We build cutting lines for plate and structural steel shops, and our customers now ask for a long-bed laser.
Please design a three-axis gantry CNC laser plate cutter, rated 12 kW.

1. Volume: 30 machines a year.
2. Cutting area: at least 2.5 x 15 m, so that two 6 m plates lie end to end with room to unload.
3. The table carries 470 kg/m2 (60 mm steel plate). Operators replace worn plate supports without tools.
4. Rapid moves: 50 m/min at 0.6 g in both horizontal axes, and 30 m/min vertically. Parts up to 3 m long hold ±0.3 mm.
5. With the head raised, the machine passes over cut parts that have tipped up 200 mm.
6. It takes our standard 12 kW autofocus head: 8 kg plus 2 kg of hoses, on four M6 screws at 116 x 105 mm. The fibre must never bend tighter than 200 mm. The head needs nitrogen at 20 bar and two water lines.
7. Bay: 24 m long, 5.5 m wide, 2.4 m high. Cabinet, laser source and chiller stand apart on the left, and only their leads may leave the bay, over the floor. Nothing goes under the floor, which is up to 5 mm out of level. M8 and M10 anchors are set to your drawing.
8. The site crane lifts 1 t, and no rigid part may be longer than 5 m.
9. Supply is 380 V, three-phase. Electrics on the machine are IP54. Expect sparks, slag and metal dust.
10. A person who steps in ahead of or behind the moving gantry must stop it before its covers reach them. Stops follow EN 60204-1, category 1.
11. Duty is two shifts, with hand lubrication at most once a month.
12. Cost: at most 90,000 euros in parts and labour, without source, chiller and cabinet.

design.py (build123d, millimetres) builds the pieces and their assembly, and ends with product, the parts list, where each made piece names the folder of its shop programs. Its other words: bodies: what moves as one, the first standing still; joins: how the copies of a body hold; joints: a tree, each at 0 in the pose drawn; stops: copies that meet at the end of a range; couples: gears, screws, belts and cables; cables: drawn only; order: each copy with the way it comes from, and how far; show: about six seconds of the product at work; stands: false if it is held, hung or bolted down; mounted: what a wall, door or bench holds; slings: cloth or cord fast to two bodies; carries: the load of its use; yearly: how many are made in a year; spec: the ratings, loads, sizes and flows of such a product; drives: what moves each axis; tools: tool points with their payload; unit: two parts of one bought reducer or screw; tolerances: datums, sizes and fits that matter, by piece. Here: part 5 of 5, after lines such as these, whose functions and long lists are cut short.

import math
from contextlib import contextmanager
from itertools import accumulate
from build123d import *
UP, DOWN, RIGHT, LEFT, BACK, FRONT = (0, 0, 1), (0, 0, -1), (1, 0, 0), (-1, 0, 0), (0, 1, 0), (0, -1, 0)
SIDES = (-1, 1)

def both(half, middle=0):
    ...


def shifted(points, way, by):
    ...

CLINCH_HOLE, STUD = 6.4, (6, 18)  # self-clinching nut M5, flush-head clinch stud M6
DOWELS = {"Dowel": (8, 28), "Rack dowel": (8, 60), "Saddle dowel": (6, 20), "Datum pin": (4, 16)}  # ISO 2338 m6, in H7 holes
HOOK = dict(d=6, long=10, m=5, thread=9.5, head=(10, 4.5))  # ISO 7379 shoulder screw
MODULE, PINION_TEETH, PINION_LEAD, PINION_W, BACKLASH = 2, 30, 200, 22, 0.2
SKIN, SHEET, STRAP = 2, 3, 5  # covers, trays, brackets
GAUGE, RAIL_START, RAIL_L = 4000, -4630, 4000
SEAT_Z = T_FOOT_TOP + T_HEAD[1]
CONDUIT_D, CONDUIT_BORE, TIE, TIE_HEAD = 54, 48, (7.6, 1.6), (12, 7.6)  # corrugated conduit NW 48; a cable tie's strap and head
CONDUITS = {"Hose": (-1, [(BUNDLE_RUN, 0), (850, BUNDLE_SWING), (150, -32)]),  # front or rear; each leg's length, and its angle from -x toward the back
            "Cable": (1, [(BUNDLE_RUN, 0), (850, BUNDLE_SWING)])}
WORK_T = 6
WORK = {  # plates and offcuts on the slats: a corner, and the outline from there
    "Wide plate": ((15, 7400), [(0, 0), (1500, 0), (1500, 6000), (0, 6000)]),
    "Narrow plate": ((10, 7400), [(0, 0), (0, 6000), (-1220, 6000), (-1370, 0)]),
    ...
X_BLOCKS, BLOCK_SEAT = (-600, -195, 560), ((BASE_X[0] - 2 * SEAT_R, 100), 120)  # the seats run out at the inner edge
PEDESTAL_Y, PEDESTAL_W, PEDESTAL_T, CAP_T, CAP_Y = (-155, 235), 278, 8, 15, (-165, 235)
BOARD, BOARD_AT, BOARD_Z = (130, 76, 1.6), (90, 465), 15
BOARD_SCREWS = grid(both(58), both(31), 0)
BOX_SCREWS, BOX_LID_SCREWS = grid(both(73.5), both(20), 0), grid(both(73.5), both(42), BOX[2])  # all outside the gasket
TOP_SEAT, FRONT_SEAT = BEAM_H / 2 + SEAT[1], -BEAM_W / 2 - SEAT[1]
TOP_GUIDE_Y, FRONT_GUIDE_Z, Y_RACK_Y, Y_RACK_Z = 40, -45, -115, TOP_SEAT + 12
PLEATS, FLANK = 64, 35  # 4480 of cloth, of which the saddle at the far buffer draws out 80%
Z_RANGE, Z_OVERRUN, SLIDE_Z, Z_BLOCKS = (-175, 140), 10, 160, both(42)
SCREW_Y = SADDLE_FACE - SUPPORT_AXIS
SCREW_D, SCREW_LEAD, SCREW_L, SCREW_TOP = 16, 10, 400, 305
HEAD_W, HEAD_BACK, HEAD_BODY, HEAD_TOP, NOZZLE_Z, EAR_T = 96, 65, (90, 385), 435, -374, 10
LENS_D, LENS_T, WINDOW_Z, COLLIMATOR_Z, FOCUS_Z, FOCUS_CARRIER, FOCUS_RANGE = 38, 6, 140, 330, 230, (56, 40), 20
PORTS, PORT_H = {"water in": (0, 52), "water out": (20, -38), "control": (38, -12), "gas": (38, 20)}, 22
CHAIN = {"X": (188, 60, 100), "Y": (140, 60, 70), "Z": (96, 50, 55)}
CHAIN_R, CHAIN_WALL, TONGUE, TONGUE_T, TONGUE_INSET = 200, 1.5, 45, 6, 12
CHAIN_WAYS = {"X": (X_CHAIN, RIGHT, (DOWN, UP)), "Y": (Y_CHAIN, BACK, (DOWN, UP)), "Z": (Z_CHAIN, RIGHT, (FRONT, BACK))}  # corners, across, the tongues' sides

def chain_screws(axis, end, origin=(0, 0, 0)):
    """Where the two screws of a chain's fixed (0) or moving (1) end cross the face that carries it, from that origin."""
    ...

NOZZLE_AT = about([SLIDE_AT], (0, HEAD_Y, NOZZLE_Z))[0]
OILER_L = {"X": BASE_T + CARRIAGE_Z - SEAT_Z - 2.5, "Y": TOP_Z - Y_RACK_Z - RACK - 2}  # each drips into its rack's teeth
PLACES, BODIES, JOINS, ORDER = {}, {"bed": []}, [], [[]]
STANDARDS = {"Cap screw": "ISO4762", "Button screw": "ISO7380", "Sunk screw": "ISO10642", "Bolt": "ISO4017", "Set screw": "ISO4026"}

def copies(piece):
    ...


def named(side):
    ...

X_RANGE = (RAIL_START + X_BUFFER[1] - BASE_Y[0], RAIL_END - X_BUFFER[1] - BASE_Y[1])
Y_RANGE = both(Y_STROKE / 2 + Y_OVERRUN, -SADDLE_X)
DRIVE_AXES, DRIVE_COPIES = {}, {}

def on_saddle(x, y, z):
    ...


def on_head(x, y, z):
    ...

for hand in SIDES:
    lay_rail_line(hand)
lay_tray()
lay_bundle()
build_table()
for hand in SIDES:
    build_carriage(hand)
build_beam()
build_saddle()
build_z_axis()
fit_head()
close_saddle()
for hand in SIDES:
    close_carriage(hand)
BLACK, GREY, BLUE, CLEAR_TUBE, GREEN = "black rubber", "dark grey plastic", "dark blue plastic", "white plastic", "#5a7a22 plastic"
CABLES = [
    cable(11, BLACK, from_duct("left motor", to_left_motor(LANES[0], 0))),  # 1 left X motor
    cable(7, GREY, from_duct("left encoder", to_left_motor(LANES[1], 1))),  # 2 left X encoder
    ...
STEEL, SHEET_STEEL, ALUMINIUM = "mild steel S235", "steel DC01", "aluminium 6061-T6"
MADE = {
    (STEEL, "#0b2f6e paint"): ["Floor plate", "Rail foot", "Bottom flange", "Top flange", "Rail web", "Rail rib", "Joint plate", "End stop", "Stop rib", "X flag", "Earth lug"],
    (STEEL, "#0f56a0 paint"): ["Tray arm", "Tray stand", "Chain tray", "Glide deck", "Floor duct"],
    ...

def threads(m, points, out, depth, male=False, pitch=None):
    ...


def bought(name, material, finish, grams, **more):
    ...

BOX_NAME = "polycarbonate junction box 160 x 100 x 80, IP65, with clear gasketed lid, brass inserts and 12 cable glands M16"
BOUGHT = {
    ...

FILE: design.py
    **{f"{axis} rack oiler": bought(f"oil drip nozzle M8 for 4 mm tube, spout {long:g} long", "brass", "brass", grams, threads=threads(8, [(0, 0, 0)], UP, 10, True))
       for (axis, long), grams in zip(OILER_L.items(), (18, 13))},
    "Grease nipple": bought("straight cone-head grease nipple M6", "steel", "zinc steel", 3.1, threads=threads(6, [(0, 0, 0)], UP, 5.5, True)),
    "Service plug": bought("modular heavy-duty plug size 32 B with conduit fitting, IP65, 690 V 40 A, 12 power poles, brake pair, screened signal modules and earth",
                           "PA6-GF30 V0", "black plastic", 620),
    **{f"{name} conduit": bought(f"{kind} corrugated conduit NW {CONDUIT_BORE}, from the roll", "PA6", "black plastic", 520) for name, kind in zip(CONDUITS, ("divisible", "closed"))},
    "Cable tie": bought("nylon bundling strap 7.6 wide and 370 long, drawn round two conduits", "pa66", "white plastic", 5.1),
    "Lock washer": bought("spring lock washer M8, DIN 127 B, 8.1 x 14.8 x 2", "zinc steel", "zinc steel", 1.64),
    "Junction box": bought(BOX_NAME, "polycarbonate", "grey plastic", 430, threads=threads(4, shifted(BOARD_SCREWS, UP, BOARD_Z) + BOX_LID_SCREWS, UP, 12)),
    "Junction box lid": bought(BOX_NAME, "polycarbonate", "clear", 115),
    "Grommet": bought("rubber grommet for a 22 hole in a 5 wall", "rubber NBR", BLACK, 3),
    "Long grommet": bought("rubber grommet for a 22 hole in a 20 wall", "rubber NBR", BLACK, 6),
    "Post plug": bought("end plug for square tube 40 x 40 x 5", "LDPE", "#f7c010 plastic", 11),
    **{f"{name} edging": bought(f"rubber edge grommet strip for a {wall} wall", "rubber EPDM", BLACK, grams)
       for name, wall, grams in (("Wall", PEDESTAL_T, 30), ("Bracket", STRAP, 9), ("Trough", SHEET, 19), ("Roof", SKIN, 11))},
    "Notch edging": bought(f"adhesive-lined rubber edge grommet strip for a {SKIN} wall", "rubber EPDM", BLACK, 14),
    "Ring terminal": bought("tinned copper tube cable lug M8, 10 mm2", "copper", "nickel", 6),
    "Chain nut": {"bought": "ISO7040 M6"},
    "Clinch nut": {"bought": "CLINCH M5"},
    "Clinch stud": {"bought": f"STUD M{STUD[0]}x{STUD[1]}"},
    "Jack nut": {"bought": "ISO4035 M6"},
    "Washer M10": {"bought": "ISO7089 M10"},
    "Washer M16": {"bought": "ISO7089 M16"},
    "Large washer M6": bought("large or penny washer ISO7093 M6, 18 x 1.6, zinc steel", "mild steel", "zinc steel", 2.79),
    "Large washer M8": bought("heavy shaft end washer M8, 8.4 x 30 x 4, tempered to 350 HV", "steel C45", "blackened steel", 20.5),
    "Large washer M16": bought("heavy washer DIN 6340 M16, 17 x 45 x 6, tempered to 350 HV", "steel C45", "blackened steel", 64),
    "Shoulder screw": bought("shoulder screw 6 x 10, M5, ISO 7379, 12.9", "alloy steel 12.9", "blackened steel", 6, threads=threads(HOOK["m"], [(0, 0, 0)], UP, HOOK["thread"], True)),
    **{f"{named(side).title()} bellows": bought(f"fire-resistant pleated bellows 270 x 263, {PLEATS} folds of {FLANK}, with stiffeners, {named(side)}", "fabric", "#151515 fabric", 3800) for side in SIDES},
    **{f"{axis} chain": bought(f"closed energy chain {CHAIN[axis][0]} x {CHAIN[axis][1]}, R{CHAIN_R}, with strain relief ends", "PA6", "#34373a plastic", grams,
                               flexible=True,  # stiff links on pivots, a few of them bending both ways; combs grip the cables at each end
                               threads=threads(6, chain_screws(axis, 1, CHAIN_WAYS[axis][0][0]), UP, TONGUE_T) if axis != "Z" else [])
       for axis, grams in (("X", 34000), ("Y", 6500), ("Z", 1400))},
    **{name: {"bought": f"steel plate {WORK_T} mm, {name.lower()}", "material": STEEL, "finish": "#a08878 steel" if name == "Forked offcut" else "bright steel", "prop": True} for name in WORK},
    **{name: {"bought": f"{STANDARDS[kind]} {size}", **({} if kind == "Cap screw" or size.startswith("M16") else {"finish": "zinc steel"})}
       for name in PLACES for kind, _, size in [name.rpartition(" ")] if kind in STANDARDS},
    "Nut": {"bought": "ISO4032 M16"},
    **{name: {"bought": f"ISO2338 {d}x{long}"} for name, (d, long) in DOWELS.items()}}

RACK_DRIVES = {"left X": ("X", "gantry", -1), "right X": ("X", "gantry", 1), "Y": ("Y", "saddle", -1)}  # axis, carrier, the pinion's sense
RAPID = 50000 / 60

product = {
    "name": "Ground-rail gantry fibre laser plate cutter",
    "yearly": 30,
    "pieces": {**{name: {"folder": name.lower().replace(" ", "_"), "material": material, "finish": finish} for (material, finish), names in MADE.items() for name in names}, **BOUGHT},
    "bodies": BODIES,
    "joins": JOINS,  # screws on the gantry that have no lock nut go in with thread locker, which has no join of its own
    "joints": [
        {"name": "X", "type": "slide", "on": "bed", "moves": "gantry", "at": (GAUGE / 2, X_BLOCKS[1], SEAT_Z + 20), "axis": BACK, "range": X_RANGE},
        {"name": "Y", "type": "slide", "on": "gantry", "moves": "saddle", "at": on_saddle(0, TOP_GUIDE_Y, TOP_SEAT + 15), "axis": RIGHT, "range": Y_RANGE},
        {"name": "Z", "type": "slide", "on": "saddle", "moves": "slide", "at": on_saddle(0, SCREW_Y, SLIDE_Z), "axis": UP, "range": Z_RANGE},
        {"name": "focus", "type": "slide", "on": "slide", "moves": "focus", "at": on_head(0, 0, FOCUS_Z), "axis": UP, "range": both(FOCUS_RANGE)},
        {"name": "Z screw", "type": "hinge", "on": "saddle", "moves": "Z screw", "at": on_saddle(0, SCREW_Y, SCREW_TOP), "axis": UP},
        *[{"name": f"{name} {part}", "type": "hinge", "on": body, "moves": f"{name} {part}", "at": DRIVE_AXES[name], "axis": UP}
          for name, (_, body, _) in RACK_DRIVES.items() for part in ("pinion", "rotor")]],
    "couples": [
        *[{"follows": f"{name} pinion", "drive": axis, "ratio": sense * 360 / PINION_LEAD, "between": DRIVE_COPIES[name]["mesh"]} for name, (axis, _, sense) in RACK_DRIVES.items()],
        *[{"follows": f"{name} rotor", "drive": f"{name} pinion", "ratio": 10, "between": DRIVE_COPIES[name]["reducer"], "unit": True} for name in RACK_DRIVES],
        {"follows": "Z screw", "drive": "Z", "ratio": -360 / SCREW_LEAD, "between": ["Ball screw-1", "Ball nut-1"], "unit": True}],
    "stops": [
        {"joint": "X", "at": X_RANGE[0], "between": ["Bumper plate-1", "X buffer-1"]}, {"joint": "X", "at": X_RANGE[1], "between": ["Bumper plate-2", "X buffer-2"]},
        {"joint": "Y", "at": Y_RANGE[0], "between": ["Left cheek-1", "Y buffer-1"]}, {"joint": "Y", "at": Y_RANGE[1], "between": ["Right cheek-1", "Y buffer-2"]},
        {"joint": "Z", "at": Z_RANGE[0], "between": ["Ball nut-1", "Stop ring-2"]}, {"joint": "Z", "at": Z_RANGE[1], "between": ["Ball nut-1", "Stop ring-1"]},
        *[{"joint": "focus", "at": end, "between": ["Focus carrier-1", "Cutting head-1"]} for end in both(FOCUS_RANGE)]],
    "drives": [  # motor torque x 10 x 0.97 over the pinion's radius; on Z, x 2 pi x 0.9 over the lead
        *[{"joint": "X", "by": DRIVE_COPIES[name]["motor"], "rated": 2130, "peak": 6390, "speed": RAPID, "brake": False} for name in ("left X", "right X")],
        {"joint": "Y", "by": DRIVE_COPIES["Y"]["motor"], "rated": 970, "peak": 2900, "speed": RAPID, "brake": False},
        {"joint": "Z", "by": ["Z motor-1", "Z rotor-1"], "rated": 1350, "peak": 4050, "speed": 500, "brake": True},
        {"joint": "focus", "by": ["Cutting head-1", "Focus carrier-1"], "rated": 20, "peak": 50, "speed": 150, "brake": False}],
    "tools": [{"on": "Nozzle-1", "at": NOZZLE_AT, "payload_kg": 2}],  # hoses and water, beside the head itself
    # The chains roll link by link; the bellows fold on stiffeners that ride on the beam. Each is listed with the body that moves it
    "slings": [["X chain-1", "bed", "gantry"], ["Y chain-1", "gantry", "saddle"], ["Z chain-1", "saddle", "slide"],
               ["Left bellows-1", "gantry", "saddle"], ["Right bellows-1", "gantry", "saddle"]],
    # The cabinet, the laser source and the chiller stand apart. Two conduits run through the floor duct: the cables end in the service plug (40 A),
    #   which latches onto the cabinet; fibre and hoses run on unbroken from their conduit's end to the source, the chiller and the gas valves.
    # 380 V three-phase, 25 A, from the cabinet's breaker, filter and safety contactor, to four servo drives with safe torque off:
    #   left and right X: 6 A, 18 A peak, 4 x 2.5 mm2, cables 1 and 3; encoders 2 and 4
    #   Y: 3 A, 9 A peak, 4 x 1.5 mm2, cable 5; encoder 6.  Z: 2.3 A, 7 A peak, 4 x 1 mm2, cable 7; encoder 8
    # 5 V, 0.2 A from each drive to its encoder. Each motor cable carries the earth of its link.
    # 24 V, 10 A from the cabinet's supply: the Z brake (0.5 A, from the Z drive's brake output, a pair in cable 7), the head and its focus motor
    #   (2 A, cable 13), the height controller to the amplifier (14) and the nozzle (15), and the sensor board (2 A fuse, cable 16).
    # Sensor board: curtain receivers (17, 18) and senders (19, 20) and both stop buttons in series on two channels (21, 22) to the safety relay, in one
    #   loop with the fixed stop button on the cabinet's console; oil pump (23) from an output, and limit switches (24 to 27) to inputs, of the controller.
    # A trip is a category 1 stop (EN 60204-1, SS1): the relay shuts laser and gas at once, and the drives brake at 0.6 g, with 5.2 kN of X's 12.8 kN peak.
    #   From full speed the gantry stands after 25 mm of response and 59 mm of ramp; the rear curtain leads the covers by 137 mm. After 0.3 s the relay's
    #   delayed contacts remove torque, open the contactor and set the Z brake. Without power, each drive shorts its motor through its dynamic brake.
    # Earth, 10 mm2 (46 to 53), one lead to a lug: plug to left rail line, and from there to the right line and to each table module, all outside the
    #   cutting area. A line's modules are bonded by their bare seats, T rails and guides. Through the slats the earth is the height sensor's return.
    # Fibre (9), water (10, 11) and gas (12) reach the head through all three chains, whose lids open; their valves are in the cabinet.
    #   The water cools the fibre plug first, then the head (45). The fibre is drawn at a radius of 200 throughout, with no margin; chains, conduit and free bends of 225 or more are still to be worked out.
    # Oil: the pump's mains (28 to 30) feed three distributors, which meter it to each X and Y block and rack (31 to 43). Z has grease nipples (44).
    "cables": CABLES,
    "order": ORDER[0],
    "show": [
        {"move": {"Z": 60}, "seconds": 0.3}, {"move": {"X": 480, "Y": 1150}, "seconds": 1.6}, {"move": {"Z": -159, "focus": -8}, "seconds": 0.5},
        {"move": {"Y": 1400}, "seconds": 0.5}, {"move": {"X": 730}, "seconds": 0.5}, {"move": {"Y": 1150}, "seconds": 0.5}, {"move": {"X": 480}, "seconds": 0.5},
        {"move": {"Z": 60, "focus": 0}, "seconds": 0.5}, {"move": {"X": 900, "Y": -500}, "seconds": 2.2}],
    "carries": [{"on": copies("Slat")[40:60], "newtons": 38700}],  # 470 kg a square metre on one table module
    # IP54 is that of the electrics: motors, sensors, head, service plug and the board's junction box. The covers only guard the drives.
    "spec": {"grams": 9800000, "volts": 380, "ip": 54,
             "flows": [{"of": "nitrogen", "bar": 20, "in": on_head(*PORTS["gas"], HEAD_BODY[1] + PORT_H - 2), "out": on_head(0, 0, 2), "bore": 2}]},
    # These pairs are screwed together and aligned, and their dowel holes are then drilled and reamed through both. They stay pairs.
    "tolerances": {"together": [["Saddle plate", "Saddle top"], ["Saddle plate", "Z guide bar"], ["Saddle plate", "Z motor bracket"],
                                ["Z slide", "Head plate"], ["Z slide", "Nut seat"]]},
    "stands": False,
    # Floor plates, tray stand and duct go onto the foundation's anchors. The table takes no drive force, and the floor holds it by its weight
    "mounted": [name for piece in ("Floor plate", "Tray stand", "Table pad", "Floor duct") for name in copies(piece)],
}
